**Kick-off: coaxial radio-controlled model helicopter**

Our customer is a consumer hobby brand that will sell this under its own name. It needs a first real helicopter for beginners who fly in living rooms and, on calm evenings, outdoors. We develop and build it, 20,000 a year. It is a mid-priced product: cost matters, but spare parts and a solid feel sell it.

**What it must do**
- Two rotors turning against each other on one mast. Four channels: climb, turn, fore-and-aft, sideways.
- Damp its own upsets, so that a beginner has time to react.
- Look like a classic light turbine helicopter: clear bubble cabin, open lattice tail, exposed engine, small tail rotor, skids.
- Hover at least 7 minutes on a charge. Full-throttle lift at least 1.5 times the weight.

**Limits**
- Rotors no more than 500 mm across; body no longer than 480 mm without blades.
- Flying mass 430 g at most.

**Abuse**
- Blades will hit furniture. They must give way, and the owner must be able to change one with a simple hand tool.
- Landings reach five times the weight. The tail end must take a 3 N knock from any side.
- Motors stop on loss of signal, and within 2 seconds if a rotor is blocked.

**Must fit**
- The brand's flight pack: two-cell lithium polymer, 7.4 V, 1,200 mAh, 66 x 34 x 13.2 mm, 65 g, with a three-wire balance lead. It may swell by 1 mm in thickness, and is changed without tools.
- The brand's 2.4 GHz transmitter. The motors must not disturb the radio link.

**Making it**
We have the usual model-maker's shops and suppliers: plastics moulding and forming, rubber, presswork, machining, casting, wire and tube work, gears, printing, sintering, heat treatment, plating, painting, circuit boards and hand assembly.

## Design

## What hovering asks for

The tail rotor of a classic machine stands about as high as the lower main rotor, so it must sit behind the disc. With 450 mm rotors the tail rotor's front edge is 251 mm behind the mast, 26 mm clear of the blades.

At 390 g the lift is 3.8 N. Over a 0.159 m² disc the ideal power is 3.8^1.5 / √(2 x 1.2 x 0.159) = 12 W. At half that efficiency the shafts need 24 W, or 12 W each. At 1,500 rpm (157 rad/s) that is 0.076 N m per rotor. A size 370 brushed motor geared 7:1 gives 0.08 N m continuously and 0.25 N m at peak. At the 430 g limit the need would be 0.084 N m, so I aim at 390 g or less.

Other load cases: 21 N on landing (5 x 430 g), 3 N at the tail end, and at 2,000 rpm 2 N at a blade's tip and 2 N at the tip of the stabilising bar.

## Choices that shape the machine

| Question | Chosen | Rejected, and why |
|---|---|---|
| Rotor size | 450 mm | 350 mm needs 1.29 times the power: 8.2 minutes become 6.4 |
| Climb and turn | Two motors, fixed pitch; common speed climbs, difference turns | One motor with variable pitch adds pitch linkage to both heads |
| Motor places | Fore and aft of the mast, frame 44 mm wide | Side by side they span 2 x (24 + 12.2) = 72 mm, wider than the 50 mm cabin |
| Upper rotor's stability | Weighted flybar | Links from the swashplate would have to pass the counter-turning lower head |
| Tail | Three flat lattice panels | A one-piece lattice tube needs slides for its side openings |

## Two shafts, one tower

A die-cast frame carries both motors, both servos and a bearing tower. One bore seats both 5 x 10 x 4 mm bearings, 30 mm apart at their centres, so they line up without adjustment. Their flanges take lift and weight.

The lower rotor's hollow shaft is 4.98 mm with a 3.5 mm bore. The upper rotor's 2.98 mm shaft turns inside it with 0.26 mm all round, in a small bearing at each end. A 2 N side force at the upper rotor bends the hollow shaft by about 237 N mm just above the tower; at its flats (8.5 mm³) that is 28 MPa.

Two 84-tooth gears, module 0.5, lie 1 mm apart, each driven by a 12-tooth pinion. At peak the tooth force is 0.25 / 0.021 = 12 N. The gears are 42.65 mm across and the side plates 42 mm apart inside, so the plates are slotted there.

## Steering below, damping above

Two servos tilt a swashplate, and two links rock the lower blade holder about its span. A 7 mm horn at 30° moves its rod 3.5 mm, which tilts the plate 10.6° at 19 mm. At its rated 0.1 N m a servo gives 14 N, or 0.27 N m at the plate, against an estimated need of 0.2 N m, still to be tested. A slotted upright keeps the outer ring from turning.

The flybar teeters ±15° and rocks the upper holder through one link. With 2 N at its tip, 116 mm out, the 1.6 mm bar sees about 600 MPa at its flats. Soft wire would bend, so it is spring-hard stainless.

## Blades that give way

Each root swings on a shoulder screw, ±112°. A blade weighs about 6.5 g, and at 2,000 rpm pulls 0.0065 x 0.110 x 209² = 31 N, which straightens it in flight. One 1.5 mm hex key removes it.

## Skids, pack and cabin

Nylon arches carry the skids. If one arch takes the whole landing, each foot gets 10.5 N, 30 mm outside the screw: 22 MPa across the hole, where the bar widens to 9.4 mm.

The pack slides in from the rear over a sprung tongue. Its bay is 14.5 mm high, 1.3 mm more than the pack. The cabin is wider in the middle than at its rear opening and would lock on a one-piece form, so it is two formed halves glued on the centre line.

## Materials and processes at 20,000 a year

| Pieces | Material | Process and what it asks |
|---|---|---|
| Main frame | Aluminium A380 | Die cast with draft; seats and faces machined |
| Side and rear plates, shelf, guide, link driver | Aluminium 5052-H32 | Blanked; rear plate and guide bent |
| Rotor hubs, blade holders, swash rings, collar, gear ring, top bearing holder | Aluminium 6061-T6 | Turned or milled |
| Hollow / inner shaft | Stainless 420 / hardened shaft steel | Flats for set screws |
| Gears, links, rod ends | Acetal | Moulded |
| Pinions | Brass C360 | Turned, hobbed |
| Blades, struts, tray, flybar's centre block | PA6 | Moulded |
| Boom, tail, dummy engine | ABS | Moulded, cemented |
| Cabin | PETG, 0.6 mm | Vacuum formed |
| Receiver case | PC | Moulded |
| Skids | Aluminium 5052-H32 tube | Bent |
| Flybar | Stainless spring steel 301 | Cut from wire, flats ground |
| Flybar weights | Brass C360 in ABS | Turned, moulded over |
| Pivot bushes | Phosphor bronze | Turned |
| Gear hub, swashplate's ball and keeper | Brass C360 | Turned |
| Servo rods | Stainless 304 | Cut from wire, threads rolled |
| Receiver and motor boards | FR4 | Etched, parts soldered |
| Blade and flybar screws, ball studs | Bolt steel 23MnB4 | Headed, threads rolled |

Motors, servos, bearings, pack, plugs and standard screws are bought.

## Current, wires and cut-outs

Together the motors draw about 7 A in hover and 12 A at full throttle. Every power plug is therefore an XT30, rated 15 A, and the receiver has a 15 A fuse. A small board on each motor has room for suppressor capacitors at the source of the noise. Motor wires run over the frame to the receiver in the cabin. The receiver's power leads are tied to the front strut. No wire enters a turning part. The controller limits a motor to 11 A and stops both after one second above 7 A.

## Building and repairing it

Bearings, servos and motors go into the frame first. The hollow shaft with its gear rises through the tower and a collar locks it. Swashplate and lower head follow, then the inner shaft with the upper head, and the lower gear from below. The cemented tail, plates, landing gear, receiver and cabin close the machine; blades and pack come last. A motor lifts out with its pinion, 7.35 mm across, through a 7.7 mm hole. The play of its screws sets the backlash.

## Check against the brief

| Target | Verdict |
|---|---|
| Rotors ≤ 500 mm | Met: 450 mm |
| Body ≤ 480 mm | Met: 422 mm |
| Mass ≤ 430 g | Not shown yet: 359 g design mass, perhaps 390 g with full-current plugs and leads; to be weighed |
| Hover ≥ 7 min | To be tested: 1.2 Ah x 0.8 / 7 A = 8.2 min |
| Lift ≥ 1.5 x weight | To be tested: 3.8 N x (2,000/1,500)² = 6.8 N, 1.8 times 390 g |
| Four channels | Met: two motors climb and turn, two servos steer fore-and-aft and sideways |
| Damps upsets | To be tested |
| Blades yield, simple change | Fold 112° each way, one hex key; strikes to be tested |
| Landing at 5 x weight | 22 MPa in the strut; to be tested |
| 3 N at the tail end | Missed at the tail guard: sideways, 3 N x 17 mm on its 1.5 x 1.4 mm rear bar (0.49 mm³) gives 104 MPa, more than ABS stands. Before release the guard's rear bar, hoop and stays, and the tongue and tenons that hold it in the boom, must be made strong enough sideways, and the new guard must take 3 N from every side in a test. The drawing still has the weak guard, tongue and tenons. The tail rotor misses too: 3 N x 25 mm on a blade's 2.3 x 1.2 mm root (0.55 mm³) gives 136 MPa, so blades and roots must be thicker. The boom gets 3 x 223 / 29 = 23 N in its keel, about 6 MPa; its cemented joints are to be tested |
| Pack fit, 1 mm swelling, no tools | Room met: 1.3 mm spare. Latch to be tested: with a swollen pack its tongue bends 3.7 mm, 1.5 x 1.4 x 3.7 / 13.7² = 4 % strain. The brand must still confirm that its pack has an XT30 and gives 12 A |
| Motor cut-outs | One second when blocked above 7 A; at low throttle a blocked motor can draw less, so the limit must fall with the throttle; this and the stop on loss of signal are to be tested |
| Radio link undisturbed | To be tested; the transmitter's protocol must be asked of the brand |
| Classic look | Met: clear cabin, lattice tail, exposed dummy engine, 55 mm tail rotor and skids are drawn |
| 20,000 a year, mid-priced | Processes suit the volume; not costed, which must be done before release |

Weak spots: the motors hover close to their continuous torque, so added mass costs motor life; their heat over a full charge must be measured. Heavy plugs and leads are the price of carrying the current safely. The tail guard's thin bars and the tail rotor's blades break first in a sideways knock, and the guard is cemented in, so its spare is the whole tail, held by five screws. There is no stop button on the model, and the red plug that isolates it lies under the rotors: the leaflet in the box, still to be written, must tell the owner to switch off the transmitter first, which should stop the motors, and to pull the plug only when the blades stand still.

design.py (build123d, millimetres) builds the pieces and their assembly, and ends with product, the parts list, where each made piece names the folder of its shop programs. Part 1 of 3:

FILE: design.py
import functools
import math

from build123d import *


SIDES = (1, -1)  # left, right
BASE = (Align.CENTER, Align.CENTER, Align.MIN)
TOP = (Align.CENTER, Align.CENTER, Align.MAX)
draft, lead_in, glue_gap = 1, 0.3, 0.03
m16, m16_clear, m2, m2_clear, m3_clear = 1.6, 1.8, 2, 2.2, 3.2
tapping_d, tapping_pilot, tapping_clear = 1.7, 1.3, 1.9
pitches, hex_key, press_grip = {m16: 0.35, m2: 0.4}, 1.5, 0.02

# Axes
rotor_r = 225
swash_z, lower_z, upper_z, flybar_z = 107, 123.5, 205, 220.5
lower_turn, flybar_lead, flybar_dip, tail_turn = 0, 50, 2, 75
flybar_range, servo_range, lag_range = 15, 30, 112

# Ball bearings: bore, outside, width, shoulder of the inner ring
main_bearing, small_bearing, swash_bearing = (5, 10, 4, 6.6), (3, 6, 2.5, 4), (10, 15, 3, 11.6)
flange_d, flange_t, seat_grip = 11.6, 0.8, 0.01
low_bearing_z, high_bearing_z = 50, 80

# Gears and motors
module, gear_teeth, pinion_teeth, shift, backlash = 0.5, 84, 12, 0.35, 0.05
ratio, upper_turn = gear_teeth / pinion_teeth, 360 / gear_teeth
motor_x = module * (gear_teeth + pinion_teeth) / 2
gear_w, gear_web, gear_rim_d, gear_window_d, gear_window_r, gear_windows = 3, 1.4, 37, 8, 12, 6
lower_gear_z, upper_gear_z = 38.5, 42.5
lower_gear_hub_d, lower_gear_hub_l, lower_gear_nose_d = 5.6, 4.5, 4.6
gear_hub_d, gear_hub_groove, gear_boss_d, gear_boss_l, hub_screw_z = 9, (8, 1.2, 2.2), 11.6, 3.4, 47.8
pinion_w, pinion_z = 3.8, {1: 38, -1: 42.1}
motor_d, motor_l, motor_shaft_d, motor_shaft_l, motor_boss_d, motor_holes, motor_tags = 24.4, 30.8, 2, 10.5, 6.2, 17, 18
pinion_hole = 7.7  # a motor comes out with its pinion; the play of its screws sets the backlash
motor_board_d, motor_board_t, motor_board_hole, motor_tag_d, motor_tag_l = 26, 0.8, 7, 1.4, 3.6
insulator_bore, insulator_d, insulator_t = 6.4, 12, 1.6  # an M6 nylon washer keeps each board's lands and solder off the can
motor_pads, wire_hole = {1: (7.5, 5.5), -1: (7.5, -5.5)}, 1.2
shim_d, shim_t = 6.6, 0.5
gear_ring_d, gear_ring_bore, gear_ring_l = 9.8, 5.7, 4.4
gear_screw_z, gear_hub_l = lower_gear_z - 2.3, low_bearing_z - shim_t - upper_gear_z

# Shafts
hollow_d, hollow_bore, hollow_flat, hollow_from, hollow_to = 4.98, 3.5, 2.25, 45.5, 197.5
inner_d, inner_flat, inner_from, inner_to = 2.98, 1.2, 33.5, 212
collar_d, collar_l, collar_ridge = 8.2, 5.5, 0.5
collar_z = high_bearing_z + main_bearing[2]
collar_screw_z, lower_screw_z = collar_z + 3, 118.6
cap_d, cap_waist_d, cap_bore, cap_l, cap_step, cap_z = 7.8, 7, 4.2, 8.5, 4.8, 192.5
hollow_flats = [(low_bearing_z - 4, low_bearing_z), (collar_screw_z - 2, collar_screw_z + 2), (lower_screw_z - 2, lower_screw_z + 2)]
inner_flats = [(gear_screw_z - 2, gear_screw_z + 2), (upper_z - 2, upper_z + 2)]

# Rotor heads
hub_d, pivot_d, pivot_hole, pivot_l, groove_crest = 8.4, 2, 2.05, 10, 0.04  # pivot pins
bush_d, bush_from, bush_flange_d, bush_to = 3, 2.6, 4.2, 5.3
holder_t, holder_w, holder_arm_w, holder_waist, holder_flat, holder_opening = 4.4, 15, 8, 10, 2.5, (2 * bush_to + 0.1, 10.1, 3.1)
root_r, root_t, fork_r, fork_gap, fork_boss = 19, 2.2, 12.8, 2.35, (4, 1)
shoulder_d, cheek_hole, root_hole, thread_mouth, blade_head = 2.55, 2.6, 2.7, 2, (3.8, 1.2)  # the blade screw's shoulder
shoulder_l, blade_thread = (holder_t + fork_gap) / 2 + 0.05, (holder_t - fork_gap) / 2 + fork_boss[1]
driver_z, driver_t, driver_r, driver_ring_d, driver_w, driver_slot, driver_slot_r = 115, 1.2, 14, 11.6, 5, 2, 9
spigot_d, spigot_flats, driver_play = 7.6, 6.8, 0.03
lower_hub_top, upper_hub_l, neck_d, head_d, head_from, head_to = 3, 3, 5.2, hub_d, 10.3, 19
upper_hub_drill, upper_hub_depth = 2.8, inner_to - upper_z + 1
head_flats, head_slot, pivot_head = 7.9, 4.3, (3.4, 1.5)
journal_d, journal_hole, journal_from = 1.5, 1.6, 0.8  # the plain ends of the flybar's screws
block_d, block_w, block_l, block_neck_d, block_ball_r, block_end = 4.9, 4, 9.2, 2.8, 9, 10.5
flybar_d, flybar_l, flybar_thread, flybar_flat, flybar_flat_l = m16, 208, 6, 0.6, 4  # threaded ends and flats
weight_r, weight_d, weight_l, core_d, core_l, core_groove = 99, 11.5, 17.5, 7, 15.5, (5.8, 9, 12)  # groove and thread of the brass core
slot_floor = flybar_z - upper_z - block_d / 2 * math.cos(math.radians(flybar_range)) - block_l / 2 * math.sin(math.radians(flybar_range))
# Blade sections: radius, leading and trailing edge from the axis, their heights, camber, thickness, edge thickness
blade_root = [(24, 4, 4, 0, 0, 0, root_t, root_t), (33, 5.5, 7.5, 0.2, -0.9, 0.3, 2.1, 1.3), (45, 8, 14, 0.5, -3.6, 1.1, 1.9, 0.8), (58, 10.5, 21.5, 0.5, -7.5, 2, 1.7, 0.6)]
blade_span = [blade_root[-1], (140, 8.3, 16, -1.8, -7.6, 1.5, 1.4, 0.6), (rotor_r, 6, 10, -5.4, -7.8, 0.8, 1.1, 0.6)]

# Ball links
ball_d, ball_tip, stud_h, stud_neck_d, stud_thread = 4, 1.7, 3.5, 2.4, 2.4
eye_d, eye_t, socket_d, socket_mouth = 6, 2, 4.1, 3.75
link_w, link_l = 1.6, lower_z - swash_z
rod_end_l, rod_end_d, rod_end_thread = 8.3, 3, 4.4
rod_d, rod_l, rod_thread, tie_l = 1.4, 28, 4.5, 8
ball_r = holder_w / 2 + stud_h

# Swashplate, from the centre of its ball
swash_ball_d, swash_ball_l, swash_ball_bore, swash_bore, swash_seat_angle = 8, 5.6, 5.02, 8.06, 25
keeper_d, keeper_bore, keeper_l, keeper_top = 8.6, 7.2, 1.1, -1.85
turning_d, turning_top, turning_under, swash_bearing_top = 15.6, 2, -1.8, -2.3
fixed_d, fixed_lip_d, fixed_under, arm_t, arm_w, post_from, post_to, post_top = 17.4, 13.8, -5.9, 2, 4.2, 13.1, 15.5, 2.2
arm_knee, arm_throat, post_bevel = 3, 1, 1
arm_angles = {1: 135, -1: -135, 0: -45}  # left servo, right servo, guide
swash_r = post_to + stud_h
guide_t, guide_w, guide_z, guide_top, guide_slot, guide_slot_z = 1.5, 7.2, 78, 115.5, 2.6, (85.5, 111.6)
guide_pin_d, guide_pin_l = 2.5, 8
guide_screw_r, guide_peg, guide_peg_d, guide_foot_w = 25.8, (29.5, -19.5), 2, 6.8  # foot and peg

# Servos
servo_l, servo_w, servo_h, servo_cap, servo_lug, servo_lug_t, servo_lugs_l, servo_holes = 22.5, 11.5, 21, 3.5, 5.5, 2, 31.5, 27.5
servo_x, servo_y, servo_z = -8.1, 14.75, 71.5  # the output, on the top of the case
servo_mid = (servo_l - servo_w) / 2
horn_r, horn_h, horn_t, horn_play = 7, 3, 2.4, 0.5

# Main frame, from the underside of its deck
deck_z, deck_t, deck_rear, deck_half, deck_waist, deck_front = 46.5, 1.3, -38, 19.6, 12, 37
tower_d, tower_foot_d, tower_foot_h, tower_recess_d, tower_core_d, stock = 13.6, 15.6, 6, 12.6, 9.2, 0.4
tower_h, recess_h = collar_z - flange_t - deck_z, low_bearing_z + flange_t - deck_z
post_l, post_w, boss_d, rib_t, rib_half, rib_top = 5.2, 4.2, 5.2, 3.6, 18, 82.6
rib_x = servo_x + servo_lug + servo_lug_t
servo_window = (servo_z - servo_mid - servo_l / 2 - 0.15, servo_z - servo_mid + servo_l / 2 + 0.15, servo_y - servo_w / 2 - 0.1)
servo_screws_z = [servo_z - servo_mid + s * servo_holes / 2 for s in SIDES]
mount_y, mount_depth = 15, 4.5
motor_z = deck_z + deck_t

# Plates
plate_t, plate_y, plate_rear, plate_front, plate_bottom, plate_top, bend_r = 1, 22, -26, (36.8, 32.8), 33, 75, 1
gear_slot, gear_slot_at = (40, 9.5), (1.6, 42.3)
notch = (servo_x - horn_h - stud_h - ball_tip - horn_play, servo_x - horn_h + horn_t + horn_play, 64.5)  # a servo's horn and its ball swing through it
rear_screw_x, rear_screws_z = -23.5, {1: (39.3, 48.8, 71), -1: (39.3, 71)}
canopy_screws = [(33.5, 42), (29.5, 72.6)]
rear_x, rear_bottom, rear_front = -41, 36.6, -20.8
rear_window = [(-12.5, 6.5, 3), (12.5, 6.5, 3), (12.5, 32.5, 3), (-12.5, 32.5, 3)]
root_screws = [(s * 16, z) for s in SIDES for z in (65, 43)]
shelf_w, shelf_to, shelf_bar = 16, 88, (7, 37)

# Landing gear and battery
strut_x, strut_w, strut_t, strut_leg_t, strut_bend, strut_z = (-29.5, 47), 5, 3.8, 3, 10, 32.5
strut_swell, strut_bevel = [(8, 7.2), (mount_y - 2, 9.4), (mount_y + 2, 9.4), (23, strut_w)], 0.6  # the top bar's width, by the distance from its middle
track, foot_d, foot_l, foot_h = 90, 6.4, 7, 8.5
skid_d, skid_wall, skid_rear, skid_straight, skid_bend_r, skid_angle, skid_tip = 3.5, 0.4, -55.5, 134, 16, 30, 13
tray_z, tray_t, tray_l, tray_half, tray_floor_l, tray_tongue_w = 13.2, 1.4, 69, 19.5, 49, 18
bay_l, bay_h, tray_lip, tray_ramp, tray_rail, tray_nose, tray_flare = 68.5, 14.5, 4, 28, 2.4, 3, 1.1
tray_window, tray_window_z, tray_lug_y = (4.5, 23.5), 20.5, 10.3
tray_h, tray_screw_x = strut_z - tray_z, -strut_x[0]
battery_l, battery_w, battery_t, battery_x, battery_corner = 66, 34, 13.2, -5, 2

# Receiver, from the middle of its board's underside
case_l, case_h, case_wall, case_back, case_front, case_x, tape_t = 41, 27, 1.1, 5, 11.5, 70.6, 1
board_l, board_w, board_t, board_hole = 38, 24, 1.2, 2
board_holes = [(-15.8, -8.8), (15.8, 8.8)]
case_boss_d = 4.4
case_z = strut_z + strut_t + plate_t + tape_t + case_h / 2
motor_sockets, servo_headers, battery_pads = {1: (8.9, -8.4), -1: (8.9, -1.6)}, {1: (9.3, 7.2), -1: (5.6, 7.2)}, [(16.5, 4.2), (16.5, -9)]
trimmers, status_light, adjust_d = [(0.6, 8.2), (0.6, -2.6)], (0.6, 2.8), 3
case_window = [(3.3, -11.4, 1), (18.5, -11.4, 1), (18.5, 6.2, 1), (11.6, 6.2, 0.5), (11.6, 11.5, 1), (3.3, 11.5, 1)]
xt_size, xt_nose, xt_key, xt_pitch, motor_socket_l, motor_plug_l = (10.2, 5.2), (8.8, 3.8, 5.5), 1.5, 5, 9, 6.5  # XT30
power_plug_l = 13
servo_header, servo_plug, balance_plug = (2.5, 7.6, 2.5), (2.6, 7.8, 13), (9.8, 4.1, 7.5)  # 2.54 mm servo plug, JST XH
header_pitch, header_pin, plug_grip = 2.54, 0.64, 0.03
lead_d, motor_wire_d, tie_y, tie_w, tie_t = 2.3, 1.8, 26.5, 1.8, 0.6  # 16 and 20 AWG

# Canopy sections: x, bottom, top, height of the widest line, half width, fullness
canopy_rows = [(22, 19.5, 85.5, 56, 23.4, 6), (33, 18.6, 85.8, 55, 23.5, 5.5), (45, 17.8, 85.4, 53, 24.4, 3.8), (58, 17.2, 83.6, 50, 25.2, 2.9), (71, 17.4, 79.7, 47, 25, 2.5),
               (83, 19, 73.8, 44.5, 23.2, 2.3), (93, 21.8, 66.6, 42.5, 20.4, 2.2), (102, 25.5, 58.2, 41, 16.2, 2.1), (109, 29.6, 50.6, 39.8, 11, 2), (113.2, 34, 44.4, 39.2, 5.8, 2), (114.5, 37.4, 40.6, 39, 1.9, 2)]
canopy_t, canopy_seam, canopy_draft = 0.6, 1.6, 3  # two formed halves with a glued flange
canopy_edge = [(41, 92, 0), (38, 77, 3.2), (26, 77, 1.5), (26.3, 69, 0), (30, 37, 1.5), (50.5, 37, 3.2), (50.5, 10, 0)]  # corners as round as the cutter
grommet_d, grommet_waist, grommet_t, spacer_d = 5, 3.2, 2.2, 2.4

# Tail
boom_from, boom_to, boom_half, boom_depth, boom_top, boom_end_top, boom_taper = -77.5, -275.5, 16.4, 29, 70.4, 98.2, 0.26
boom_t, boom_bays, boom_crossed, boom_bar, boom_chord, boom_keel, boom_land = 1.1, 8, 6, 1.1, 1.4, 2.9, 0.9  # three flat panels, the smallest openings closed
boom_tabs, tab_l, tab_h, tab_play, tab_wall = (2, 4, 6), 2.4, 0.9, 0.05, 0.8  # the frames at which the sides' tabs stand in the top's lugs
root_half, root_wall, root_boss_d, root_rib_t, root_hole_l = 20.5, 1.15, 3.5, 1, 4.8  # wall and bosses
root_spigot, root_prongs, prong_w = 3, 10, (5.2, 2.8)
tail_x, tail_z, tail_y, tail_boss_d = -278.6, 97.5, -5.5, 6
guard_t, guard_hoop, guard_heel, guard_stays = 1.4, [(-298.5, 97.6), (-300.3, 92), (-292, 74)], (-278.5, 62.6), (-252, -216)
stay_lug, stay_tenon, guard_key_l = (5.5, 1.8), (3, 1, 2.6), 1.5  # tenons and key
tail_r, tail_blades, tail_hub_d, tail_hub_l, tail_blade_z, tail_grip = 27.5, 3, 5, 4, 1.5, (4.4, 2.2, 3.2, 1.9)
turbine_z, turbine_foot_z, intake_x, intake_l, intake_h, intake_w, turbine_wall = 86, 76.2, -57.3, 12.6, 18, 22, 1.2
turbine_base, turbine_screw, turbine_pegs, peg_d = (-64.5, -41.5, 28.6), (-45.5, 11.4), 7, 2
turbine_boss_z, turbine_cap_d, turbine_cap_t, intake_rim = 77.4, 5.5, 1, (1.6, 0.8)
drum_d, drum_l, burner_d, burner_l, exhaust_d, exhaust_l, exhaust_tilt = 17.6, 9.5, (12.6, 10.6), 16, (9.6, 12.6), 25, 12
burner_beads, bead_d, bead_w = (9.2, 13.2), 12.2, 1.2


def polar(r, angle, z=0):
    return Vector(r * math.cos(math.radians(angle)), r * math.sin(math.radians(angle)), z)


def facing(at, way):
    """A place whose z axis points along way."""
    return Location(Plane(origin=at, z_dir=way))


def tan(angle):
    return math.tan(math.radians(angle))


def mouth(d, z, way=1):
    """The lead-in of a bore on the z axis, which runs from z upward (1) or downward (-1)."""
    return facing((0, 0, z), (0, 0, way)) * Solid.make_cone(d / 2 + lead_in, d / 2 - lead_in, 2 * lead_in)


def drafted(length, width, corner, height, angle=draft):
    """A block with round corners that narrows away from z = 0, upward or downward."""
    lean = abs(height) * tan(angle)
    ends = [rounded([(sx * (length / 2 - k), sy * (width / 2 - k), max(corner - k, 0.4)) for sx, sy in ((1, -1), (1, 1), (-1, 1), (-1, -1))]) for k in (0, lean)]
    return Solid.make_loft([ends[0].outer_wire(), Pos(0, 0, height) * ends[1].outer_wire()], ruled=True)


def rounded(corners):
    """A face through corners (x, y, radius)."""
    face = Face(Wire.make_polygon([c[:2] for c in corners]))
    for x, y, r in corners:
        if r:
            face = face.fillet_2d(r, [face.vertices().sort_by_distance((x, y, 0))[0]])
    return face


# Standard parts and bought units

def make_pan_screw(d, length, head_d, head_h, point=0.2):
    with BuildPart() as screw:
        with BuildSketch(Plane.XZ):
            Polygon((0, -length), (max(d / 2 - point, 0.15), -length), (d / 2, point - length), (d / 2, 0), (head_d / 2, 0), (head_d / 2, 0.45 * head_h), (0.31 * head_d, head_h), (0, head_h), align=None)
        revolve(axis=Axis.Z)
        with BuildSketch(Plane.XY.offset(head_h)):
            Rectangle(d, d / 4)
            Rectangle(d / 4, d)
        extrude(amount=-head_h / 2, mode=Mode.SUBTRACT)
    return screw.part


def make_set_screw(d, length, key):
    with BuildPart() as screw:
        Cylinder(d / 2, length, align=TOP)
        chamfer(screw.edges().sort_by(Axis.Z)[0], 0.12 * d)
        with BuildSketch():
            RegularPolygon(key / 2, 6, major_radius=False)
        extrude(amount=-0.4 * d, mode=Mode.SUBTRACT)
    return screw.part


def make_pin(d, length, align=BASE):
    with BuildPart() as pin:
        Cylinder(d / 2, length, align=align)
        chamfer(pin.edges().filter_by(GeomType.CIRCLE), 0.2)
    return pin.part


def make_grooved_pin(d, length, start):
    with BuildPart() as pin:
        add(make_pin(d, length))
        with Locations((0, 0, start + 0.3)):
            Cylinder(d / 2 + groove_crest, length / 2 - 0.6, align=BASE)
    return pin.part


def make_cable_tie():
    """Round the front strut and the two leads behind it, in the x-y plane from the middle of the strut's underside."""
    with BuildPart() as tie:
        with BuildSketch():
            with Locations((-lead_d / 2, strut_t / 2)):
                RectangleRounded(strut_w + lead_d + 2 * tie_t, strut_t + 2 * tie_t, tie_t)
                with Locations((-strut_w / 2, 0)):
                    RectangleRounded(lead_d + 2 * tie_t, 2 * (lead_d + tie_t), tie_t)
                    Rectangle(lead_d, 2 * lead_d, mode=Mode.SUBTRACT)
                Rectangle(strut_w + lead_d, strut_t, mode=Mode.SUBTRACT)
            with Locations((1, 0)):
                Rectangle(3, 2.4, align=(Align.CENTER, Align.MAX))
        extrude(amount=tie_w / 2, both=True)
    return tie.part


def make_ring(bore, d, length):
    with BuildPart() as ring:
        Cylinder(d / 2, length, align=BASE)
        Hole(bore / 2)
    return ring.part


def make_inner_ring(bearing):
    bore, _, width, shoulder = bearing
    with BuildPart() as ring:
        Cylinder(shoulder / 2, width, align=BASE)
        Hole(bore / 2)
        with Locations((0, 0, width / 2)):
            Torus(shoulder / 2 + 0.3, 0.5, mode=Mode.SUBTRACT)
    return ring.part


def make_outer_ring(bearing, flanged=False):
    _, d, width, shoulder = bearing
    with BuildPart() as ring:
        Cylinder(d / 2, width, align=BASE)
        if flanged:
            Cylinder(flange_d / 2, flange_t, align=BASE)
        with Locations((0, 0, 0), (0, 0, width)):
            Cylinder(d / 2 - 0.45, 0.4, mode=Mode.SUBTRACT)
        Hole(shoulder / 2 + 0.05)
        with Locations((0, 0, width / 2)):
            Torus(shoulder / 2 + 0.3, 0.48)
    return ring.part


def make_motor():
    """Size 370 can, its face on z = 0."""
    with BuildPart() as motor:
        Cylinder(motor_d / 2, motor_l, align=BASE)
        fillet(motor.edges().sort_by(Axis.Z)[0], 0.8)
        Cylinder(motor_boss_d / 2, 1.7, align=TOP)
        with Locations((0, 0, motor_l)):
            Cylinder(motor_boss_d / 2, 3, align=BASE)
            with GridLocations(0, motor_tags, 1, 2):
                Cylinder(motor_tag_d / 2, motor_tag_l, align=BASE)
        with GridLocations(0, motor_holes, 1, 2):
            Cylinder(1.5, 3.5, align=BASE, mode=Mode.SUBTRACT)
        Hole(motor_shaft_d / 2 + 0.03)
    return motor.part


def make_motor_shaft():
    """Knurled where the pinion sits."""
    with BuildPart() as shaft:
        Cylinder(motor_shaft_d / 2, motor_l + 3.5, align=BASE)
        Cylinder(motor_shaft_d / 2, motor_shaft_l, align=TOP)
        with Locations((0, 0, -2)):
            Cylinder(motor_shaft_d / 2 + 0.01, motor_shaft_l - 2, align=TOP)
    return shaft.part


def make_servo():
    """The output stands on the origin, along z; the case runs toward -x."""
    with BuildPart() as servo:
        with Locations((-servo_mid, 0, -servo_cap)):
            Box(servo_l, servo_w, servo_h - servo_cap, align=TOP)
        fillet(servo.edges().filter_by(Axis.Z), 1.2)
        with Locations((-servo_mid, 0, -servo_lug)):
            Box(servo_lugs_l, servo_w - 2.6, servo_lug_t, align=TOP)
            with GridLocations(servo_holes, 0, 2, 1):
                Hole(m2_clear / 2)
        Cylinder(servo_w / 2 - 0.2, servo_cap, align=TOP)
        with Locations((-servo_w / 2, 0, 0)):
            Cylinder(2.8, servo_cap, align=TOP)
        Cylinder(2.04, 3, align=TOP, mode=Mode.SUBTRACT)
    return servo.part


def make_servo_horn():
    """The servo's output shaft with its arm, which points along x."""
    with BuildPart() as horn:
        Cylinder(2, 5.8)
        with BuildSketch(Plane.XY.offset(horn_h)):
            Circle(2.8)
            with Locations((horn_r / 2, 0)):
                SlotCenterToCenter(horn_r, 4)
        extrude(amount=-horn_t)
        with Locations((horn_r, 0, 0)):
            Hole(m16 / 2)
    return horn.part


def make_pack():
    """Two pouch cells in one sleeve."""
    with BuildPart() as pack:
        Box(battery_l, battery_w, battery_t, align=BASE)
        fillet(pack.edges(), battery_corner)
        with Locations([(0, s * battery_w / 2, battery_t / 2) for s in SIDES]):
            Box(battery_l, 0.7, 0.7, rotation=(45, 0, 0), mode=Mode.SUBTRACT)
    return pack.part


def keyed(length, width, key):
    """The section of an XT30 housing, bevelled at its minus end."""
    half = [(length / 2, width / 2), (key - length / 2, width / 2), (-length / 2, width / 2 - key)]
    return Face(Wire.make_polygon(half + [(x, -y) for x, y in half[::-1]]))


def make_socket(length):
    with BuildPart() as socket:
        extrude(keyed(*xt_size, xt_key), amount=length, dir=(0, 0, 1))
        extrude(Pos(0, 0, length) * keyed(xt_nose[0] - plug_grip, xt_nose[1], xt_key - 0.4), amount=xt_nose[2], dir=(0, 0, -1), mode=Mode.SUBTRACT)
    return socket.part


def make_plug(length):
    """Its shoulder lies on z = 0."""
    with BuildPart() as plug:
        extrude(keyed(*xt_size, xt_key), amount=length, dir=(0, 0, 1))
        extrude(keyed(*xt_nose[:2], xt_key - 0.4), amount=xt_nose[2] - 0.1, dir=(0, 0, -1))
    return plug.part


def make_balance_plug():
    with BuildPart() as plug:
        Box(*balance_plug, align=BASE)
        with GridLocations(balance_plug[0] - 3, 0, 2, 1), Locations((0, balance_plug[1] / 2, 0)):
            Box(1, 1.4, balance_plug[2], align=BASE)
    return plug.part


def make_servo_header():
    with BuildPart() as header:
        Box(*servo_header, align=BASE)
        with Locations((0, 0, servo_header[2])), GridLocations(0, header_pitch, 1, 3):
            Box(header_pin, header_pin, 6, align=BASE)
    return header.part


def make_servo_plug():
    with BuildPart() as plug:
        Box(*servo_plug, align=BASE)
        chamfer(plug.edges().filter_by(Axis.Z).group_by(Axis.X)[-1], 0.6)
        with GridLocations(0, header_pitch, 1, 3):
            Box(header_pin - plug_grip, header_pin, 6.5, align=BASE, mode=Mode.SUBTRACT)
    return plug.part


def make_grommet():
    with BuildPart() as grommet:
        Cylinder(grommet_d / 2, grommet_t, align=BASE)
        fillet(grommet.edges().filter_by(GeomType.CIRCLE), 0.3)
        with BuildSketch(Plane.XY.offset((grommet_t - canopy_t) / 2)):
            Circle(grommet_d)
            Circle(grommet_waist / 2, mode=Mode.SUBTRACT)
        extrude(amount=canopy_t, mode=Mode.SUBTRACT)
        Hole(spacer_d / 2)
    return grommet.part


# Main frame and plates

def frame_posts():
    """Oblong posts for the side plates: x, the y of the milled face, and the z at which each ends."""
    inner = plate_y - plate_t
    (low_x, low_z), (high_x, _) = canopy_screws
    return [(rear_screw_x, inner - plate_t, plate_top - 0.5), (rear_screw_x, inner - plate_t, rear_bottom), (high_x, inner, guide_z), (low_x, inner, low_z - 3)]


def frame_bosses():
    """Bosses under the deck for the struts and the battery tray: x, y, and the z of the face."""
    strut_top = strut_z + strut_t
    return [(x, s * mount_y, z) for s in SIDES for x, z in ((strut_x[0], strut_top), (tray_screw_x, strut_z), (strut_x[1], strut_top + plate_t))]


def frame_side_holes(side):
    """x, the y of the face, z."""
    inner = plate_y - plate_t
    return [(rear_screw_x, side * (inner - plate_t), z) for z in rear_screws_z[side]] + [(x, side * inner, z) for x, z in canopy_screws]


@functools.cache
def frame_casting():
    """The die casting: a deck with the bearing tower, the servo rib, posts and bosses."""
    with BuildPart() as casting:
        with BuildSketch():
            outline = [(deck_rear, 11), (strut_x[0] - 3, deck_half), (-18, deck_half), (-10, deck_waist), (-5, deck_waist), (-5, rib_half + 1), (deck_front, rib_half + 1),
                       (strut_x[1] + 3, rib_half + 0.2), (strut_x[1] + 3, deck_waist - 0.2), (deck_front, deck_waist - 0.2)]
            Polygon(*[(x, -y) for x, y in outline], *outline[::-1], align=None)
            fillet(vertices(), 1.5)
        extrude(amount=deck_t)
        with BuildSketch(Plane.XZ):
            lean = tan(draft)
            Polygon((0, 0), (tower_foot_d / 2, 0), (tower_foot_d / 2 - lean * tower_foot_h, tower_foot_h), (tower_d / 2, tower_foot_h + 2),
                    (tower_d / 2 - lean * (tower_h - tower_foot_h), tower_h + stock), (0, tower_h + stock), align=None)
        revolve(axis=Axis.Z)
        with Locations((rib_x + rib_t / 2 - 0.3, 0, 0)):
            add(drafted(rib_t + 1.2, 2 * rib_half + 1, 1, rib_top - deck_z, 0.75))
        for x, face_y, end in frame_posts():
            with Locations([(x, s * (face_y + 0.8 - post_w / 2), 0) for s in SIDES]):
                add(drafted(post_l, post_w, 1.2, end - deck_z))
        for x, y, end in frame_bosses() + [tuple(polar(guide_screw_r, arm_angles[0], guide_z))]:
            with Locations(facing((x, y, 0), (0, 0, end - deck_z))):
                Cone(boss_d / 2, boss_d / 2 - abs(end - deck_z) * tan(draft), abs(end - deck_z), align=BASE)
        with Locations((*guide_peg, guide_z - deck_z)):
            Cone(guide_peg_d / 2, guide_peg_d / 2 - 0.1, guide_t + lead_in, align=BASE)
        with BuildSketch(Plane.XZ):
            Polygon((0, 0), (tower_recess_d / 2, 0), (tower_recess_d / 2 - 0.2, recess_h), (tower_core_d / 2 - 0.7, recess_h), (tower_core_d / 2, tower_h + stock), (0, tower_h + stock), align=None)
        revolve(axis=Axis.Z, mode=Mode.SUBTRACT)
    return casting.part


def make_main_frame():
    with BuildPart() as frame:
        add(frame_casting())
        with Locations((0, 0, tower_h)):
            Cylinder(tower_d, 2 * stock, align=BASE, mode=Mode.SUBTRACT)
        Hole((main_bearing[1] - seat_grip) / 2)  # N7 seat of both MF105 bearings
        add([mouth(main_bearing[1], recess_h), mouth(main_bearing[1], tower_h, -1)], mode=Mode.SUBTRACT)
        with GridLocations(2 * motor_x, 0, 2, 1):  # face of a size 370 motor
            Hole(pinion_hole / 2)
            with GridLocations(0, motor_holes, 1, 2):
                Hole(m3_clear / 2)
        low, high, inside = servo_window
        for side in SIDES:
            for x, face_y, _ in frame_posts():
                with Locations((x, side * (face_y + 1), 0)):
                    Box(2 * post_l, 2, 80, mode=Mode.SUBTRACT)
            with Locations((rib_x, side * (inside + 6), (low + high) / 2 - deck_z)):
                Box(10, 12, high - low, mode=Mode.SUBTRACT)
            with Locations((rib_x - 1.5, side * (inside + 6), deck_t + 0.5)):
                Box(3, 12, 40, align=BASE, mode=Mode.SUBTRACT)
            with Locations([facing((x, y, z - deck_z), (0, side, 0)) for x, y, z in frame_side_holes(side)]):
                Cylinder(m16 / 2, post_w, align=TOP, mode=Mode.SUBTRACT)
            with Locations([facing((rib_x, side * servo_y, z - deck_z), (-1, 0, 0)) for z in servo_screws_z]):
                Cylinder(m2 / 2, rib_t + 1, align=TOP, mode=Mode.SUBTRACT)
        with Locations([(x, y, z - deck_z) for x, y, z in frame_bosses()]):
            Cylinder(m2 / 2, mount_depth + 1.5, align=BASE, mode=Mode.SUBTRACT)
        with Locations(polar(guide_screw_r, arm_angles[0], guide_z - deck_z)):
            Cylinder(m2 / 2, mount_depth + 1.5, align=TOP, mode=Mode.SUBTRACT)
    return frame.part


def side_plate_outline():
    """Corners as x, z and radius."""
    return [(plate_rear, plate_bottom, 1), (plate_front[0] + 0.8, plate_bottom, 1), (plate_front[1], plate_top, 1), (notch[1], plate_top, 0.5),
            (notch[1], notch[2], 0.8), (notch[0], notch[2], 0.8), (notch[0], plate_top, 0.5), (plate_rear, plate_top, 1)]


def side_plate_holes(side):
    return [(rear_screw_x, z) for z in rear_screws_z[side]] + canopy_screws


def make_side_plate(side):
    with BuildPart() as plate:
        with BuildSketch():
            add(rounded(side_plate_outline()))
            with Locations(gear_slot_at):
                SlotOverall(*gear_slot, mode=Mode.SUBTRACT)
            with Locations(side_plate_holes(side)):
                Circle(m16_clear / 2, mode=Mode.SUBTRACT)
        extrude(amount=plate_t)
    return plate.part


def make_rear_plate():
    half, height = plate_y - plate_t, plate_top - rear_bottom
    with BuildPart() as plate:
        for inset, mode in ((0, Mode.ADD), (plate_t, Mode.SUBTRACT)):
            with BuildSketch():
                r, y, x = bend_r + plate_t - inset, half - inset, rear_front - rear_x
                add(rounded([(inset, -y, r), (x, -y, 0), (x, y, 0), (inset, y, r)]))
            extrude(amount=height, mode=mode)
        fillet(plate.edges().filter_by(Axis.Y).group_by(Axis.X)[-1], 1)
        for side in SIDES:
            with Locations([facing((rear_screw_x - rear_x, side * half, z - rear_bottom), (0, side, 0)) for z in rear_screws_z[side]]):
                Hole(m16_clear / 2, 2 * plate_t)
        with Locations([facing((0, y, z - rear_bottom), (-1, 0, 0)) for y, z in root_screws]):
            Hole(tapping_clear / 2, 2 * plate_t)
        extrude(Plane.YZ * rounded(rear_window), amount=plate_t, both=True, mode=Mode.SUBTRACT)
    return plate.part


def shelf_outline():
    bar_l, bar_w = shelf_bar
    half = [(-bar_l / 2, bar_w / 2, 2), (bar_l / 2, bar_w / 2, 2), (bar_l / 2 + 4, shelf_w / 2, 3), (shelf_to - strut_x[1], shelf_w / 2, 2)]
    return [(x, -y, r) for x, y, r in half] + half[::-1]


def make_receiver_shelf():
    with BuildPart() as shelf:
        with BuildSketch():
            add(rounded(shelf_outline()))
            with GridLocations(0, 2 * mount_y, 1, 2):
                Circle(m2_clear / 2, mode=Mode.SUBTRACT)
        extrude(amount=plate_t)
    return shelf.part


def guide_holes():
    """For the screw and for the frame's peg: place and diameter."""
    peg = Vector(guide_peg).rotate(Axis.Z, -arm_angles[0])
    return [(Vector(guide_screw_r - swash_r, 0), m2_clear), (peg - Vector(swash_r, 0), guide_peg_d + 0.15)]


def guide_foot():
    """Corners of the foot, from the bend on."""
    (screw, _), (peg, _) = guide_holes()
    along, start, half = (peg - screw).normalized(), 1.5 * guide_t, guide_foot_w / 2
    across = along.rotate(Axis.Z, 90)
    ends = [peg + (along + across * s) * half for s in (-1, 1)]
    knees = [end + along * ((s * guide_w / 2 - end.Y) / along.Y) for s, end in zip((-1, 1), ends)]
    return [(start, -guide_w / 2, 0), (knees[0].X, knees[0].Y, 3), *[(p.X, p.Y, half - 0.2) for p in ends], (knees[1].X, knees[1].Y, 1.5), (start, guide_w / 2, 0)]


def make_swash_guide():
    """A bent strip with a slot for the swashplate's pin; a screw and a peg hold its foot. x runs outward from the middle of the upright."""
    bend, top, (low, high) = 2 * guide_t, guide_top - guide_z, guide_slot_z
    with BuildPart() as guide:
        with BuildSketch(Plane.YZ):
            add(rounded([(-guide_w / 2, bend, 0), (guide_w / 2, bend, 0), (guide_w / 2, top, guide_w / 2 - 0.4), (-guide_w / 2, top, guide_w / 2 - 0.4)]))
            with Locations((0, (low + high) / 2 - guide_z)):
                SlotCenterToCenter(high - low, guide_slot, rotation=90, mode=Mode.SUBTRACT)
        extrude(amount=guide_t / 2, both=True)
        with BuildSketch(Plane.XZ):
            with Locations((bend - guide_t / 2, bend)):
                Circle(bend)
                Circle(bend - guide_t, mode=Mode.SUBTRACT)
                Rectangle(bend, bend, align=(Align.MAX, Align.MAX), mode=Mode.INTERSECT)
        extrude(amount=guide_w / 2, both=True)
        with BuildSketch():
            add(rounded(guide_foot()))
            for at, d in guide_holes():
                with Locations(at):
                    Circle(d / 2, mode=Mode.SUBTRACT)
        extrude(amount=guide_t)
    return guide.part


# Gears and shafts

def toothed(teeth, profile_shift):
    """The outline of an involute wheel, a tooth on the x axis."""
    pitch_r, pressure = module * teeth / 2, math.radians(20)
    base_r, tip_r, foot_r = pitch_r * math.cos(pressure), pitch_r + module * (1 + profile_shift), pitch_r - module * (1.25 - profile_shift)
    thickness = module * (math.pi / 2 + 2 * profile_shift * math.tan(pressure)) - backlash

    def half_angle(r):
        roll = math.acos(min(base_r / r, 1))
        return math.degrees(thickness / 2 / pitch_r + math.tan(pressure) - pressure - math.tan(roll) + roll)

    start_r, step, edges = max(base_r, foot_r), 360 / teeth, []
    radii = (start_r, (start_r + tip_r) / 2, tip_r)
    for k in range(teeth):
        rise, fall = ([polar(r, k * step + s * half_angle(r)) for r in radii] for s in (-1, 1))
        feet = [polar(foot_r, k * step + a) for a in (-half_angle(start_r), half_angle(start_r), step - half_angle(start_r))]
        edges += [Edge.make_three_point_arc(*rise), Edge.make_line(rise[2], fall[2]), Edge.make_three_point_arc(*fall[::-1]), Edge.make_line(feet[1], feet[2])]
        if start_r > foot_r:
            edges += [Edge.make_line(feet[0], rise[0]), Edge.make_line(fall[0], feet[1])]
    return Face(Wire(edges))


@functools.cache
def gear_wheel():
    """Teeth, rim and the web with its windows, common to both main gears."""
    with BuildPart() as wheel:
        extrude(toothed(gear_teeth, -shift), amount=gear_w, dir=(0, 0, 1))
        with Locations((0, 0, gear_web)):
            Cone(gear_rim_d / 2 - 0.2, gear_rim_d / 2, gear_w - gear_web, align=BASE, mode=Mode.SUBTRACT)
        with PolarLocations(gear_window_r, gear_windows):
            Hole(gear_window_d / 2)
    return wheel.part


def make_upper_gear():
    """Moulded over the knurl of its hub, and into the groove."""
    with BuildPart() as gear:
        add(gear_wheel())
        Cone(gear_boss_d / 2 + gear_boss_l * tan(draft), gear_boss_d / 2, gear_boss_l, align=BASE)
        revolve(section(gear_hub_outline), Axis.Z, mode=Mode.SUBTRACT)
    return gear.part


def make_lower_gear():
    """The ring's two screws pass through the slots in its hub."""
    with BuildPart() as gear:
        add(gear_wheel())
        Cone(lower_gear_nose_d / 2 + 1, lower_gear_nose_d / 2, upper_gear_z - lower_gear_z, align=BASE)
        Cylinder(lower_gear_hub_d / 2, lower_gear_hub_l, align=TOP)
        with BuildSketch(Plane.XZ):
            with Locations((0, gear_screw_z - lower_gear_z - 2)):
                SlotCenterToCenter(4, m2 + 0.04, rotation=90)
        extrude(amount=lower_gear_hub_d, both=True, mode=Mode.SUBTRACT)
        Hole(small_bearing[0] / 2)
        add(mouth(small_bearing[0] - 0.2, upper_gear_z - lower_gear_z, -1), mode=Mode.SUBTRACT)
    return gear.part


def make_pinion():
    with BuildPart() as pinion:
        extrude(toothed(pinion_teeth, shift), amount=pinion_w, dir=(0, 0, 1))
        Hole(motor_shaft_d / 2)
        add(mouth(motor_shaft_d, pinion_w, -1), mode=Mode.SUBTRACT)
    return pinion.part


def make_shaft(d, bore, start, end, flat, flats):
    with BuildPart() as shaft:
        Cylinder(d / 2, end - start, align=BASE)
        chamfer(shaft.edges().filter_by(GeomType.CIRCLE), 0.25)
        if bore:
            Hole(bore / 2)
        for low, high in flats:
            with Locations([(0, s * (flat + 1), low - start) for s in SIDES]):
                Box(d, 2, high - low, align=BASE, mode=Mode.SUBTRACT)
    return shaft.part


def make_hollow_shaft():
    return make_shaft(hollow_d, hollow_bore, hollow_from, hollow_to, hollow_flat, hollow_flats)


def make_inner_shaft():
    return make_shaft(inner_d, 0, inner_from, inner_to, inner_flat, inner_flats)


# Turned outlines, as radius and height
edge = 0.3
gear_ring_outline = [(gear_ring_d / 2 - edge, 0), (gear_ring_d / 2, edge), (gear_ring_d / 2, gear_ring_l - edge), (gear_ring_d / 2 - edge, gear_ring_l)]
gear_hub_outline = [(gear_hub_d / 2, 0), (gear_hub_d / 2, gear_hub_groove[1]), (gear_hub_groove[0] / 2, gear_hub_groove[1]), (gear_hub_groove[0] / 2, gear_hub_groove[2]),
                    (gear_hub_d / 2, gear_hub_groove[2]), (gear_hub_d / 2, gear_hub_l - edge), (gear_hub_d / 2 - edge, gear_hub_l)]
collar_outline = [(main_bearing[3] / 2 - 0.1, 0), (main_bearing[3] / 2 - 0.1, collar_ridge - 0.2), (collar_d / 2, collar_ridge + 0.2), (collar_d / 2, collar_l - edge), (collar_d / 2 - edge, collar_l)]
cap_outline = [(cap_waist_d / 2 - edge, 0), (cap_waist_d / 2, edge), (cap_waist_d / 2, cap_step - 0.4), (cap_d / 2, cap_step), (cap_d / 2, cap_l - 0.2), (cap_d / 2 - 0.2, cap_l)]
hub_shoulder = driver_z + driver_t - lower_z
lower_hub_outline = [(spigot_d / 2 - 0.2, driver_z - lower_z), (spigot_d / 2, driver_z - lower_z + 0.2), (spigot_d / 2, hub_shoulder), (hub_d / 2, hub_shoulder), (hub_d / 2, lower_hub_top - edge), (hub_d / 2 - edge, lower_hub_top)]
upper_hub_outline = [(small_bearing[3] / 2 + 0.1, cap_z + cap_l - upper_z), (hub_d / 2, -upper_hub_l), (hub_d / 2, upper_hub_l), (neck_d / 2, upper_hub_l + 1), (neck_d / 2, head_from - 0.6),
                     (head_d / 2, head_from), (head_d / 2, head_to - 0.8), (head_d / 2 - 0.8, head_to)]
bush_r = (bush_d + press_grip) / 2
bush_outline = [(bush_r - 0.1, bush_from), (bush_r, bush_from + edge), (bush_r, hub_d / 2), (bush_flange_d / 2, hub_d / 2), (bush_flange_d / 2, bush_to - 0.2), (bush_flange_d / 2 - 0.2, bush_to)]
core_outline = [(core_d / 2, 0), (core_d / 2, core_groove[1]), (core_groove[0] / 2, core_groove[1]), (core_groove[0] / 2, core_groove[2]),
                (core_d / 2, core_groove[2]), (core_d / 2, core_l - 0.6), (core_d / 2 - edge, core_l)]
spigot_end = swash_bearing_top - swash_bearing[2]
spigot_r = (swash_bearing[0] - glue_gap) / 2
turning_outline = [(spigot_r - 0.2, spigot_end), (spigot_r, spigot_end + 0.3), (spigot_r, swash_bearing_top), (swash_bearing[3] / 2 - 0.1, swash_bearing_top),
                   (swash_bearing[3] / 2 - 0.1, turning_under), (turning_d / 2, turning_under), (turning_d / 2, turning_top - 0.4), (turning_d / 2 - 0.4, turning_top)]
seat_from = swash_bore / 2 * tan(swash_seat_angle / 2)
turning_bore = [(keeper_d / 2, spigot_end), (keeper_d / 2, keeper_top), (swash_bore / 2, keeper_top), (swash_bore / 2, seat_from),
                (swash_bore / 2 - (turning_top - seat_from) * tan(swash_seat_angle), turning_top)]


def section(outline, bore=None):
    """Half of a turned piece, for revolving about z."""
    inside = bore or [(0, outline[0][1]), (0, outline[-1][1])]
    return Face(Wire.make_polygon([(r, 0, z) for r, z in outline + inside[::-1]]))


def drill_point(d, start, end):
    """Half of a blind hole along z, full size up to end, with the drill's cone behind it."""
    return section([(d / 2, start), (d / 2, end), (0.01, end + d / 2 / tan(59))])


def rolled_thread(d, tip, shoulder):
    """The outline of a thread that ends a pitch short of its shoulder, on the blank's diameter."""
    blank, end = (d - 0.65 * pitches[d]) / 2, shoulder - pitches[d]
    return [(blank, tip), (d / 2, tip + 0.15), (d / 2, end), (blank, end), (blank, shoulder)]


def screw_head(d, height):
    return [(d / 2, 0), (d / 2, height - edge), (d / 2 - edge, height)]


def hex_socket(top, depth):
    with BuildPart() as socket:
        with BuildSketch(Plane.XY.offset(top)):
            RegularPolygon(hex_key / 2, 6, major_radius=False)
        extrude(amount=-depth)
    return socket.part


def make_gear_hub():
    """Knurled for the upper gear. Two set screws on the hollow shaft's flats take the torque; it seats an MR63 bearing."""
    with BuildPart() as hub:
        revolve(section(gear_hub_outline), Axis.Z)
        Hole(cap_bore / 2)
        Cylinder((small_bearing[1] - seat_grip) / 2, small_bearing[2], align=BASE, mode=Mode.SUBTRACT)
        with Locations((0, 0, hollow_from - upper_gear_z)):
            Cylinder(main_bearing[0] / 2, gear_hub_l, align=BASE, mode=Mode.SUBTRACT)
        add([mouth(small_bearing[1], 0), mouth(main_bearing[0], gear_hub_l, -1)], mode=Mode.SUBTRACT)
        with Locations(facing((0, 0, hub_screw_z - upper_gear_z), (0, 1, 0))):
            Hole(m16 / 2)
    return hub.part


def make_gear_ring():
    with BuildPart() as ring:
        revolve(section(gear_ring_outline), Axis.Z)
        Hole(gear_ring_bore / 2)
        add(mouth(gear_ring_bore, gear_ring_l, -1), mode=Mode.SUBTRACT)
        with Locations(facing((0, 0, gear_screw_z - lower_gear_z + gear_ring_l), (0, 1, 0))):
            Hole(m2 / 2)
    return ring.part


def make_collar():
    with BuildPart() as collar:
        revolve(section(collar_outline), Axis.Z)
        Hole(main_bearing[0] / 2)
        add(mouth(main_bearing[0], 0), mode=Mode.SUBTRACT)
        with Locations(facing((0, 0, collar_screw_z - collar_z), (0, 1, 0))):
            Cylinder(m16 / 2, collar_d, align=BASE, mode=Mode.SUBTRACT)
    return collar.part


def make_bearing_holder():
    """Pressed on the end of the hollow shaft, up to its shoulder, under the upper hub; seats an MR63 bearing."""
    with BuildPart() as cap:
        revolve(section(cap_outline), Axis.Z)
        Hole(cap_bore / 2)
        Cylinder((hollow_d - press_grip) / 2, hollow_to - cap_z, align=BASE, mode=Mode.SUBTRACT)
        with Locations((0, 0, cap_l)):
            Cylinder((small_bearing[1] - seat_grip) / 2, small_bearing[2], align=TOP, mode=Mode.SUBTRACT)
        add([mouth(hollow_d - press_grip, 0), mouth(small_bearing[1], cap_l, -1)], mode=Mode.SUBTRACT)
    return cap.part


# Rotor heads

def make_lower_hub():
    with BuildPart() as hub:
        revolve(section(lower_hub_outline), Axis.Z)
        Hole(main_bearing[0] / 2)
        add(mouth(main_bearing[0], driver_z - lower_z), mode=Mode.SUBTRACT)
        with Locations([(s * (spigot_flats / 2 + 1), 0, hub_shoulder) for s in SIDES]):
            Box(2, hub_d, 2 * driver_t, align=TOP, mode=Mode.SUBTRACT)
        with Locations(facing((0, 0, 0), (1, 0, 0))):
            Hole(bush_d / 2)
        with Locations(facing((0, 0, lower_screw_z - lower_z), (0, 1, 0))):
            Hole(m16 / 2)
    return hub.part


def driver_outline():
    neck = math.sqrt((driver_ring_d / 2) ** 2 - (driver_w / 2) ** 2)
    half = [(driver_ring_d / 2, -neck / 2, 3), (driver_ring_d / 2, neck / 2, 3), (driver_w / 2, neck + 1, 2), (driver_w / 2, driver_r, 0.7), (driver_slot / 2, driver_r, 0.6), (driver_slot / 2, driver_slot_r, 0.7),
            (-driver_slot / 2, driver_slot_r, 0.7), (-driver_slot / 2, driver_r, 0.6), (-driver_w / 2, driver_r, 0.7), (-driver_w / 2, neck + 1, 2)]
    return half + [(-x, -y, r) for x, y, r in half]


def make_link_driver():
    """Its forks carry the two links round, and with them the swashplate's turning ring."""
    with BuildPart() as driver:
        with BuildSketch():
            Circle(spigot_d / 2 + driver_play)
            Rectangle(spigot_flats + 2 * driver_play, hub_d, mode=Mode.INTERSECT)
        hole = extrude(amount=driver_t, mode=Mode.PRIVATE)
        extrude(rounded(driver_outline()), amount=driver_t, dir=(0, 0, 1))
        add(hole, mode=Mode.SUBTRACT)
    return driver.part


def make_upper_hub():
    across = polar(1, flybar_lead + 90)
    with BuildPart() as hub:
        revolve(section(upper_hub_outline), Axis.Z)
        with Locations((0, 0, inner_to - upper_z + 0.3)):
            Cylinder(small_bearing[0] / 2, head_to, align=TOP, mode=Mode.SUBTRACT)
        revolve(drill_point(upper_hub_drill, 0, upper_hub_depth), Axis.Z, mode=Mode.SUBTRACT)
        add(mouth(small_bearing[0], upper_hub_outline[0][1]), mode=Mode.SUBTRACT)
        with Locations(Location((0, 0, slot_floor), flybar_lead)):
            Box(2 * head_d, head_slot, head_d, align=BASE, mode=Mode.SUBTRACT)
            with GridLocations(0, head_flats + 2, 1, 2):
                Box(head_d, 2, head_d, align=BASE, mode=Mode.SUBTRACT)
        with Locations(facing((0, 0, flybar_z - upper_z), across)):
            Hole(m2 / 2)
        with Locations(facing((0, 0, 0), (1, 0, 0))):
            Hole(bush_d / 2)
        with Locations(facing((0, 0, 0), (0, 1, 0))):
            Hole(m2 / 2)
    return hub.part


def make_pivot_bush():
    """Pressed into a hub up to its flange, which is the holder's thrust face; z runs from the mast's axis."""
    with BuildPart() as bush:
        revolve(section(bush_outline), Axis.Z)
        Hole(pivot_hole / 2)
        add(mouth(pivot_hole, bush_to, -1), mode=Mode.SUBTRACT)
    return bush.part


def holder_outline():
    tip, arm = root_r + holder_arm_w / 2, holder_arm_w / 2
    half = [(tip, -arm, arm - 0.1), (tip, arm, arm - 0.1), (holder_waist, arm, 4), (holder_flat + 1, holder_w / 2, 4), (-holder_flat - 1, holder_w / 2, 4), (-holder_waist, arm, 4)]
    return half + [(-x, -y, r) for x, y, r in half]


def make_blade_holder():
    """Each blade swings on a screw whose shoulder seats on the tapped cheek. The pivot pins are pressed flush with the forks' floors."""
    with BuildPart() as holder:
        with BuildSketch():
            add(rounded(holder_outline()))
            RectangleRounded(*holder_opening, mode=Mode.SUBTRACT)
        extrude(amount=holder_t / 2, both=True)
        chamfer(holder.faces().sort_by(Axis.Z)[0].inner_wires()[0].edges(), lead_in)
        with GridLocations(2 * fork_r + 12, 0, 2, 1):
            Box(12, holder_w, fork_gap, mode=Mode.SUBTRACT)
        with GridLocations(2 * root_r, 0, 2, 1):
            with Locations((0, 0, holder_t / 2)):
                Cylinder(fork_boss[0] / 2, fork_boss[1], align=BASE)
            Cylinder(m16 / 2, holder_t, align=BASE, mode=Mode.SUBTRACT)
            Cylinder(cheek_hole / 2, holder_t, align=TOP, mode=Mode.SUBTRACT)
            with Locations((0, 0, fork_gap / 2)):
                Cone(thread_mouth / 2, 0, thread_mouth / 2 / tan(59), align=BASE, mode=Mode.SUBTRACT)
        with Locations(facing((0, 0, 0), (1, 0, 0))):
            Hole(pivot_d / 2)
        with Locations(facing((0, 0, 0), (0, 1, 0))):
            Hole(m16 / 2)
    return holder.part


def blade_screw_outline():
    return rolled_thread(m16, -shoulder_l - blade_thread, -shoulder_l) + [(shoulder_d / 2, -shoulder_l), (shoulder_d / 2, 0)] + screw_head(*blade_head)


def make_blade_screw():
    """A shoulder screw; tightened, its head stands just clear of the fork."""
    with BuildPart() as screw:
        revolve(section(blade_screw_outline()), Axis.Z)
        add(hex_socket(blade_head[1], blade_head[1]), mode=Mode.SUBTRACT)
    return screw.part


def camber_point(row, s, hand):
    """The point of a blade's middle surface at the share s of its chord, from the root screw."""
    r, lead, trail, lead_z, trail_z, camber = row[:6]
    return Vector(r - root_r, hand * (lead - s * (lead + trail)), lead_z + s * (trail_z - lead_z) + 4 * camber * s * (1 - s))


def aerofoil(row, hand):
    thick, land = row[6:]
    shares = [k / 6 for k in range(7)]
    swell = [Vector(0, 0, land + (thick - land) * math.sin(math.pi * s ** 0.7)) / 2 for s in shares]
    upper, under = ([camber_point(row, s, hand) + t * way for s, t in zip(shares, swell)] for way in SIDES)
    return Face(Wire([Edge.make_spline(upper, parameters=shares), Edge.make_line(upper[-1], under[-1]), Edge.make_spline(under[::-1], parameters=shares), Edge.make_line(under[0], upper[0])]))


def make_blade(hand):
    """hand 1 turns anticlockwise from above, -1 clockwise."""
    neck, half = blade_root[0][0] - root_r, blade_root[0][1]
    with BuildPart() as blade:
        with BuildSketch():
            Circle(half)
            Rectangle(neck, 2 * half, align=(Align.MIN, Align.CENTER))
            Circle(root_hole / 2, mode=Mode.SUBTRACT)
        extrude(amount=root_t / 2, both=True)
        loft([aerofoil(row, hand) for row in blade_root])
        loft([aerofoil(row, hand) for row in blade_span])
    return blade.part


def make_flybar_block():
    """Moulded on the bar's flats, along z, with a link ball at each end and a bearing hole in each side."""
    with BuildPart() as block:
        with BuildSketch():
            RectangleRounded(block_d, block_w, 1)
        extrude(amount=block_l / 2, both=True)
        Cylinder(block_neck_d / 2, 2 * block_ball_r)
        with Locations([(0, 0, s * block_ball_r) for s in SIDES]):
            Sphere(ball_d / 2)
        Cylinder(block_d, 2 * block_end, mode=Mode.INTERSECT)
        add(make_flybar(), mode=Mode.SUBTRACT)
        with Locations(facing((0, 0, 0), (0, 1, 0))):
            Hole(journal_hole / 2)
    return block.part


def make_flybar():
    with BuildPart() as bar:
        Cylinder(flybar_d / 2, flybar_l)
        with GridLocations(0, 2 * flybar_flat + 1, 1, 2):
            Box(flybar_d, 1, flybar_flat_l, mode=Mode.SUBTRACT)
    return bar.part


def flybar_screw_outline():
    tip, cheek = journal_from - head_flats / 2, (head_flats - head_slot) / 2
    return [(journal_d / 2 - 0.1, tip), (journal_d / 2, tip + 0.1), (journal_d / 2, -cheek)] + rolled_thread(m2, -cheek, 0) + screw_head(*pivot_head)

def make_flybar_screw():
    """Tight in the hub's cheek; the flybar's block rocks on its plain end."""
    with BuildPart() as screw:
        revolve(section(flybar_screw_outline()), Axis.Z)
        add(hex_socket(pivot_head[1], pivot_head[1] - 0.6), mode=Mode.SUBTRACT)
    return screw.part


def make_weight_core():
    with BuildPart() as core:
        revolve(section(core_outline), Axis.Z)
        Cylinder(m16 / 2, flybar_thread, align=BASE, mode=Mode.SUBTRACT)
    return core.part


def make_weight_sleeve():
    """Moulded over the core, into its groove."""
    with BuildPart() as sleeve:
        Cone(weight_d / 2 + 0.12, weight_d / 2 - 0.12, weight_l, align=BASE)
        fillet(sleeve.edges().sort_by(Axis.Z)[-1], 2)
        fillet(sleeve.edges().sort_by(Axis.Z)[0], 1.2)
        revolve(section(core_outline), Axis.Z, mode=Mode.SUBTRACT)
    return sleeve.part


# Swashplate and links

def make_swash_ball():
    with BuildPart() as ball:
        Sphere(swash_ball_d / 2)
        Cylinder(swash_ball_d, swash_ball_l, mode=Mode.INTERSECT)
        Hole(swash_ball_bore / 2)
    return ball.part


def make_ball_keeper():
    """Shuts the ball in the turning ring."""
    return make_ring(keeper_bore, keeper_d - glue_gap, keeper_l)


def make_turning_ring():
    with BuildPart() as ring:
        revolve(section(turning_outline, turning_bore), Axis.Z)
        Box(holder_w, holder_w, turning_d, mode=Mode.INTERSECT)
        with Locations(facing((0, 0, 0), (1, 0, 0)), facing((0, 0, 0), (0, 1, 0))):
            Hole(m16 / 2)
    return ring.part


def fixed_ring_plan():
    with BuildSketch() as plan:
        Circle(fixed_d / 2)
        for angle in arm_angles.values():
            with Locations(Location(polar(post_to, angle), angle)):
                Rectangle(2 * post_to, arm_w)
        fillet(vertices().filter_by(lambda v: Vector(v).length < post_from), 2.5)
        Circle(post_to, mode=Mode.INTERSECT)
    return plan.sketch


def make_fixed_ring():
    """Seats a 6700 bearing; three arms curve up to the servos' balls and the guide pin."""
    floor, boss, over = fixed_under + arm_t, fixed_d / 2 - 0.1, post_top + 1
    with BuildPart() as ring:
        extrude(Plane.XY.offset(fixed_under) * fixed_ring_plan(), amount=post_top - fixed_under)
        revolve(Plane.XZ * rounded([(0, swash_bearing_top, 0), (boss, swash_bearing_top, 0), (boss, floor, 0), (post_from, floor, arm_throat), (post_from, over, 0), (0, over, 0)]), Axis.Z, mode=Mode.SUBTRACT)
        revolve(Plane.XZ * rounded([(0, fixed_under, 0), (post_to, fixed_under, arm_knee), (post_to, over, 0), (0, over, 0)]), Axis.Z, mode=Mode.INTERSECT)
        chamfer(ring.edges().filter_by(GeomType.LINE).group_by(Axis.Z)[-1], post_bevel)
        for arm, angle in arm_angles.items():
            with Locations(facing(polar(post_to, angle), polar(1, angle))):
                Cylinder((m16 if arm else guide_pin_d) / 2, post_to - post_from + 0.5, align=TOP, mode=Mode.SUBTRACT)
        with Locations((0, 0, spigot_end)):
            Cylinder((swash_bearing[1] + glue_gap) / 2, swash_bearing[2], align=BASE, mode=Mode.SUBTRACT)
        Hole(fixed_lip_d / 2)
        add(mouth(swash_bearing[1], swash_bearing_top, -1), mode=Mode.SUBTRACT)
    return ring.part


def stud_outline():
    return rolled_thread(m16, -stud_thread, 0) + [(stud_neck_d / 2, 0), (stud_neck_d / 2, stud_h)]


def make_ball_stud():
    """The neck's seat lies on z = 0."""
    with BuildPart() as stud:
        revolve(section(stud_outline()), Axis.Z)
        with Locations((0, 0, stud_h)):
            Sphere(ball_d / 2)
        split(bisect_by=Plane.XY.offset(stud_h + ball_tip), keep=Keep.BOTTOM)
        add(hex_socket(stud_h + ball_tip, hex_key), mode=Mode.SUBTRACT)
    return stud.part


def make_link():
    with BuildPart() as link:
        with BuildSketch():
            Rectangle(link_l, link_w, align=(Align.MIN, Align.CENTER))
            with Locations((0, 0), (link_l, 0)):
                Circle(eye_d / 2)
            fillet(vertices().filter_by(lambda v: abs(abs(v.Y) - link_w / 2) < 0.01), 1)
        extrude(amount=eye_t / 2, both=True)
        with Locations((0, 0, 0), (link_l, 0, 0)):
            Sphere(socket_d / 2, mode=Mode.SUBTRACT)
            Hole(socket_mouth / 2)
    return link.part


def rod_end_moulding():
    with BuildPart() as end:
        Cylinder(eye_d / 2, eye_t)
        with BuildSketch():
            Polygon((socket_d / 2 + 0.3, 0), (rod_end_l, 0), (rod_end_l, rod_end_d / 2), (eye_d / 2 + 0.8, rod_end_d / 2), (socket_d / 2 + 0.3, eye_t / 2 - 0.2), align=None)
        revolve(axis=Axis.X)
        Sphere(socket_d / 2, mode=Mode.SUBTRACT)
        Hole(socket_mouth / 2)
    return end.part


def make_rod_end():
    with BuildPart() as end:
        add(rod_end_moulding())
        with Locations(facing((rod_end_l, 0, 0), (1, 0, 0))):
            Cylinder(m16 / 2, rod_end_thread, align=TOP, mode=Mode.SUBTRACT)
    return end.part


def make_servo_rod():
    with BuildPart() as rod:
        Cylinder(rod_d / 2, rod_l)
        with Locations([(0, 0, s * (rod_l - rod_thread) / 2) for s in SIDES]):
            Cylinder(m16 / 2, rod_thread)
    return rod.part


# Landing gear and battery tray

def make_strut():
    """An arch in the x-y plane, y up from the skids' axes. Its top bar widens with the bending moment, and again round the screws."""
    top, half = strut_z + strut_t - foot_d / 2, track / 2
    outer, inner = half + strut_leg_t / 2, half - strut_leg_t / 2
    with BuildPart() as strut:
        with BuildSketch():
            add(rounded([(outer, 3, 0), (outer, top, strut_bend), (-outer, top, strut_bend), (-outer, 3, 0),
                         (-inner, 3, 0), (-inner, top - strut_t, strut_bend - 3), (inner, top - strut_t, strut_bend - 3), (inner, 3, 0)]))
        extrude(amount=strut_w / 2, both=True)
        chamfer([e for e in strut.edges() if abs(e.center().Z) > strut_w / 2 - 0.01 and e.center().Y > 4], strut_bevel)
        for x, width in [(-x, width) for x, width in strut_swell[::-1]] + strut_swell:
            with BuildSketch(Plane.YZ.offset(x)):
                with Locations((top - strut_t / 2, 0)):
                    flat = min(width / 2 - strut_bevel, 3)
                    side = [(strut_t / 2, flat), (strut_t / 2 - strut_bevel, width / 2), (strut_bevel - strut_t / 2, width / 2), (-strut_t / 2, flat)]
                    Polygon(*side, *[(-y, -z) for y, z in side], align=None)
        loft(ruled=True)
        for way in SIDES:
            with BuildSketch():
                for x in (-half, half):
                    r, high = foot_d / 2, foot_h - foot_d / 2
                    add(rounded([(x - r, -r, r - 0.1), (x + r, -r, r - 0.1), (x + r, high, 1.5), (x - r, high, 1.5)]))
            extrude(amount=way * foot_l / 2, taper=draft)
        with GridLocations(track, 0, 2, 1):
            Hole(skid_d / 2 + 2 * glue_gap)
        with Locations([facing((s * mount_y, top, 0), (0, 1, 0)) for s in SIDES]):
            Hole(m2_clear / 2, strut_t)
    return strut.part


def make_skid():
    with BuildPart() as skid:
        with BuildLine(Plane.XZ):
            run = Line((0, 0), (skid_straight, 0))
            bend = JernArc(run @ 1, (1, 0), skid_bend_r, skid_angle)
            PolarLine(bend @ 1, skid_tip, skid_angle)
        with BuildSketch(Plane.YZ):
            Circle(skid_d / 2)
            Circle(skid_d / 2 - skid_wall, mode=Mode.SUBTRACT)
        sweep()
    return skid.part


def tray_windows():
    near, far, sill = *tray_window, tray_window_z - tray_z
    return [Plane.XZ * rounded([(s * (near + 1), sill, 2), (s * (far - 1), sill, 2), (s * far, tray_h, 0), (s * near, tray_h, 0)][::s]) for s in SIDES]
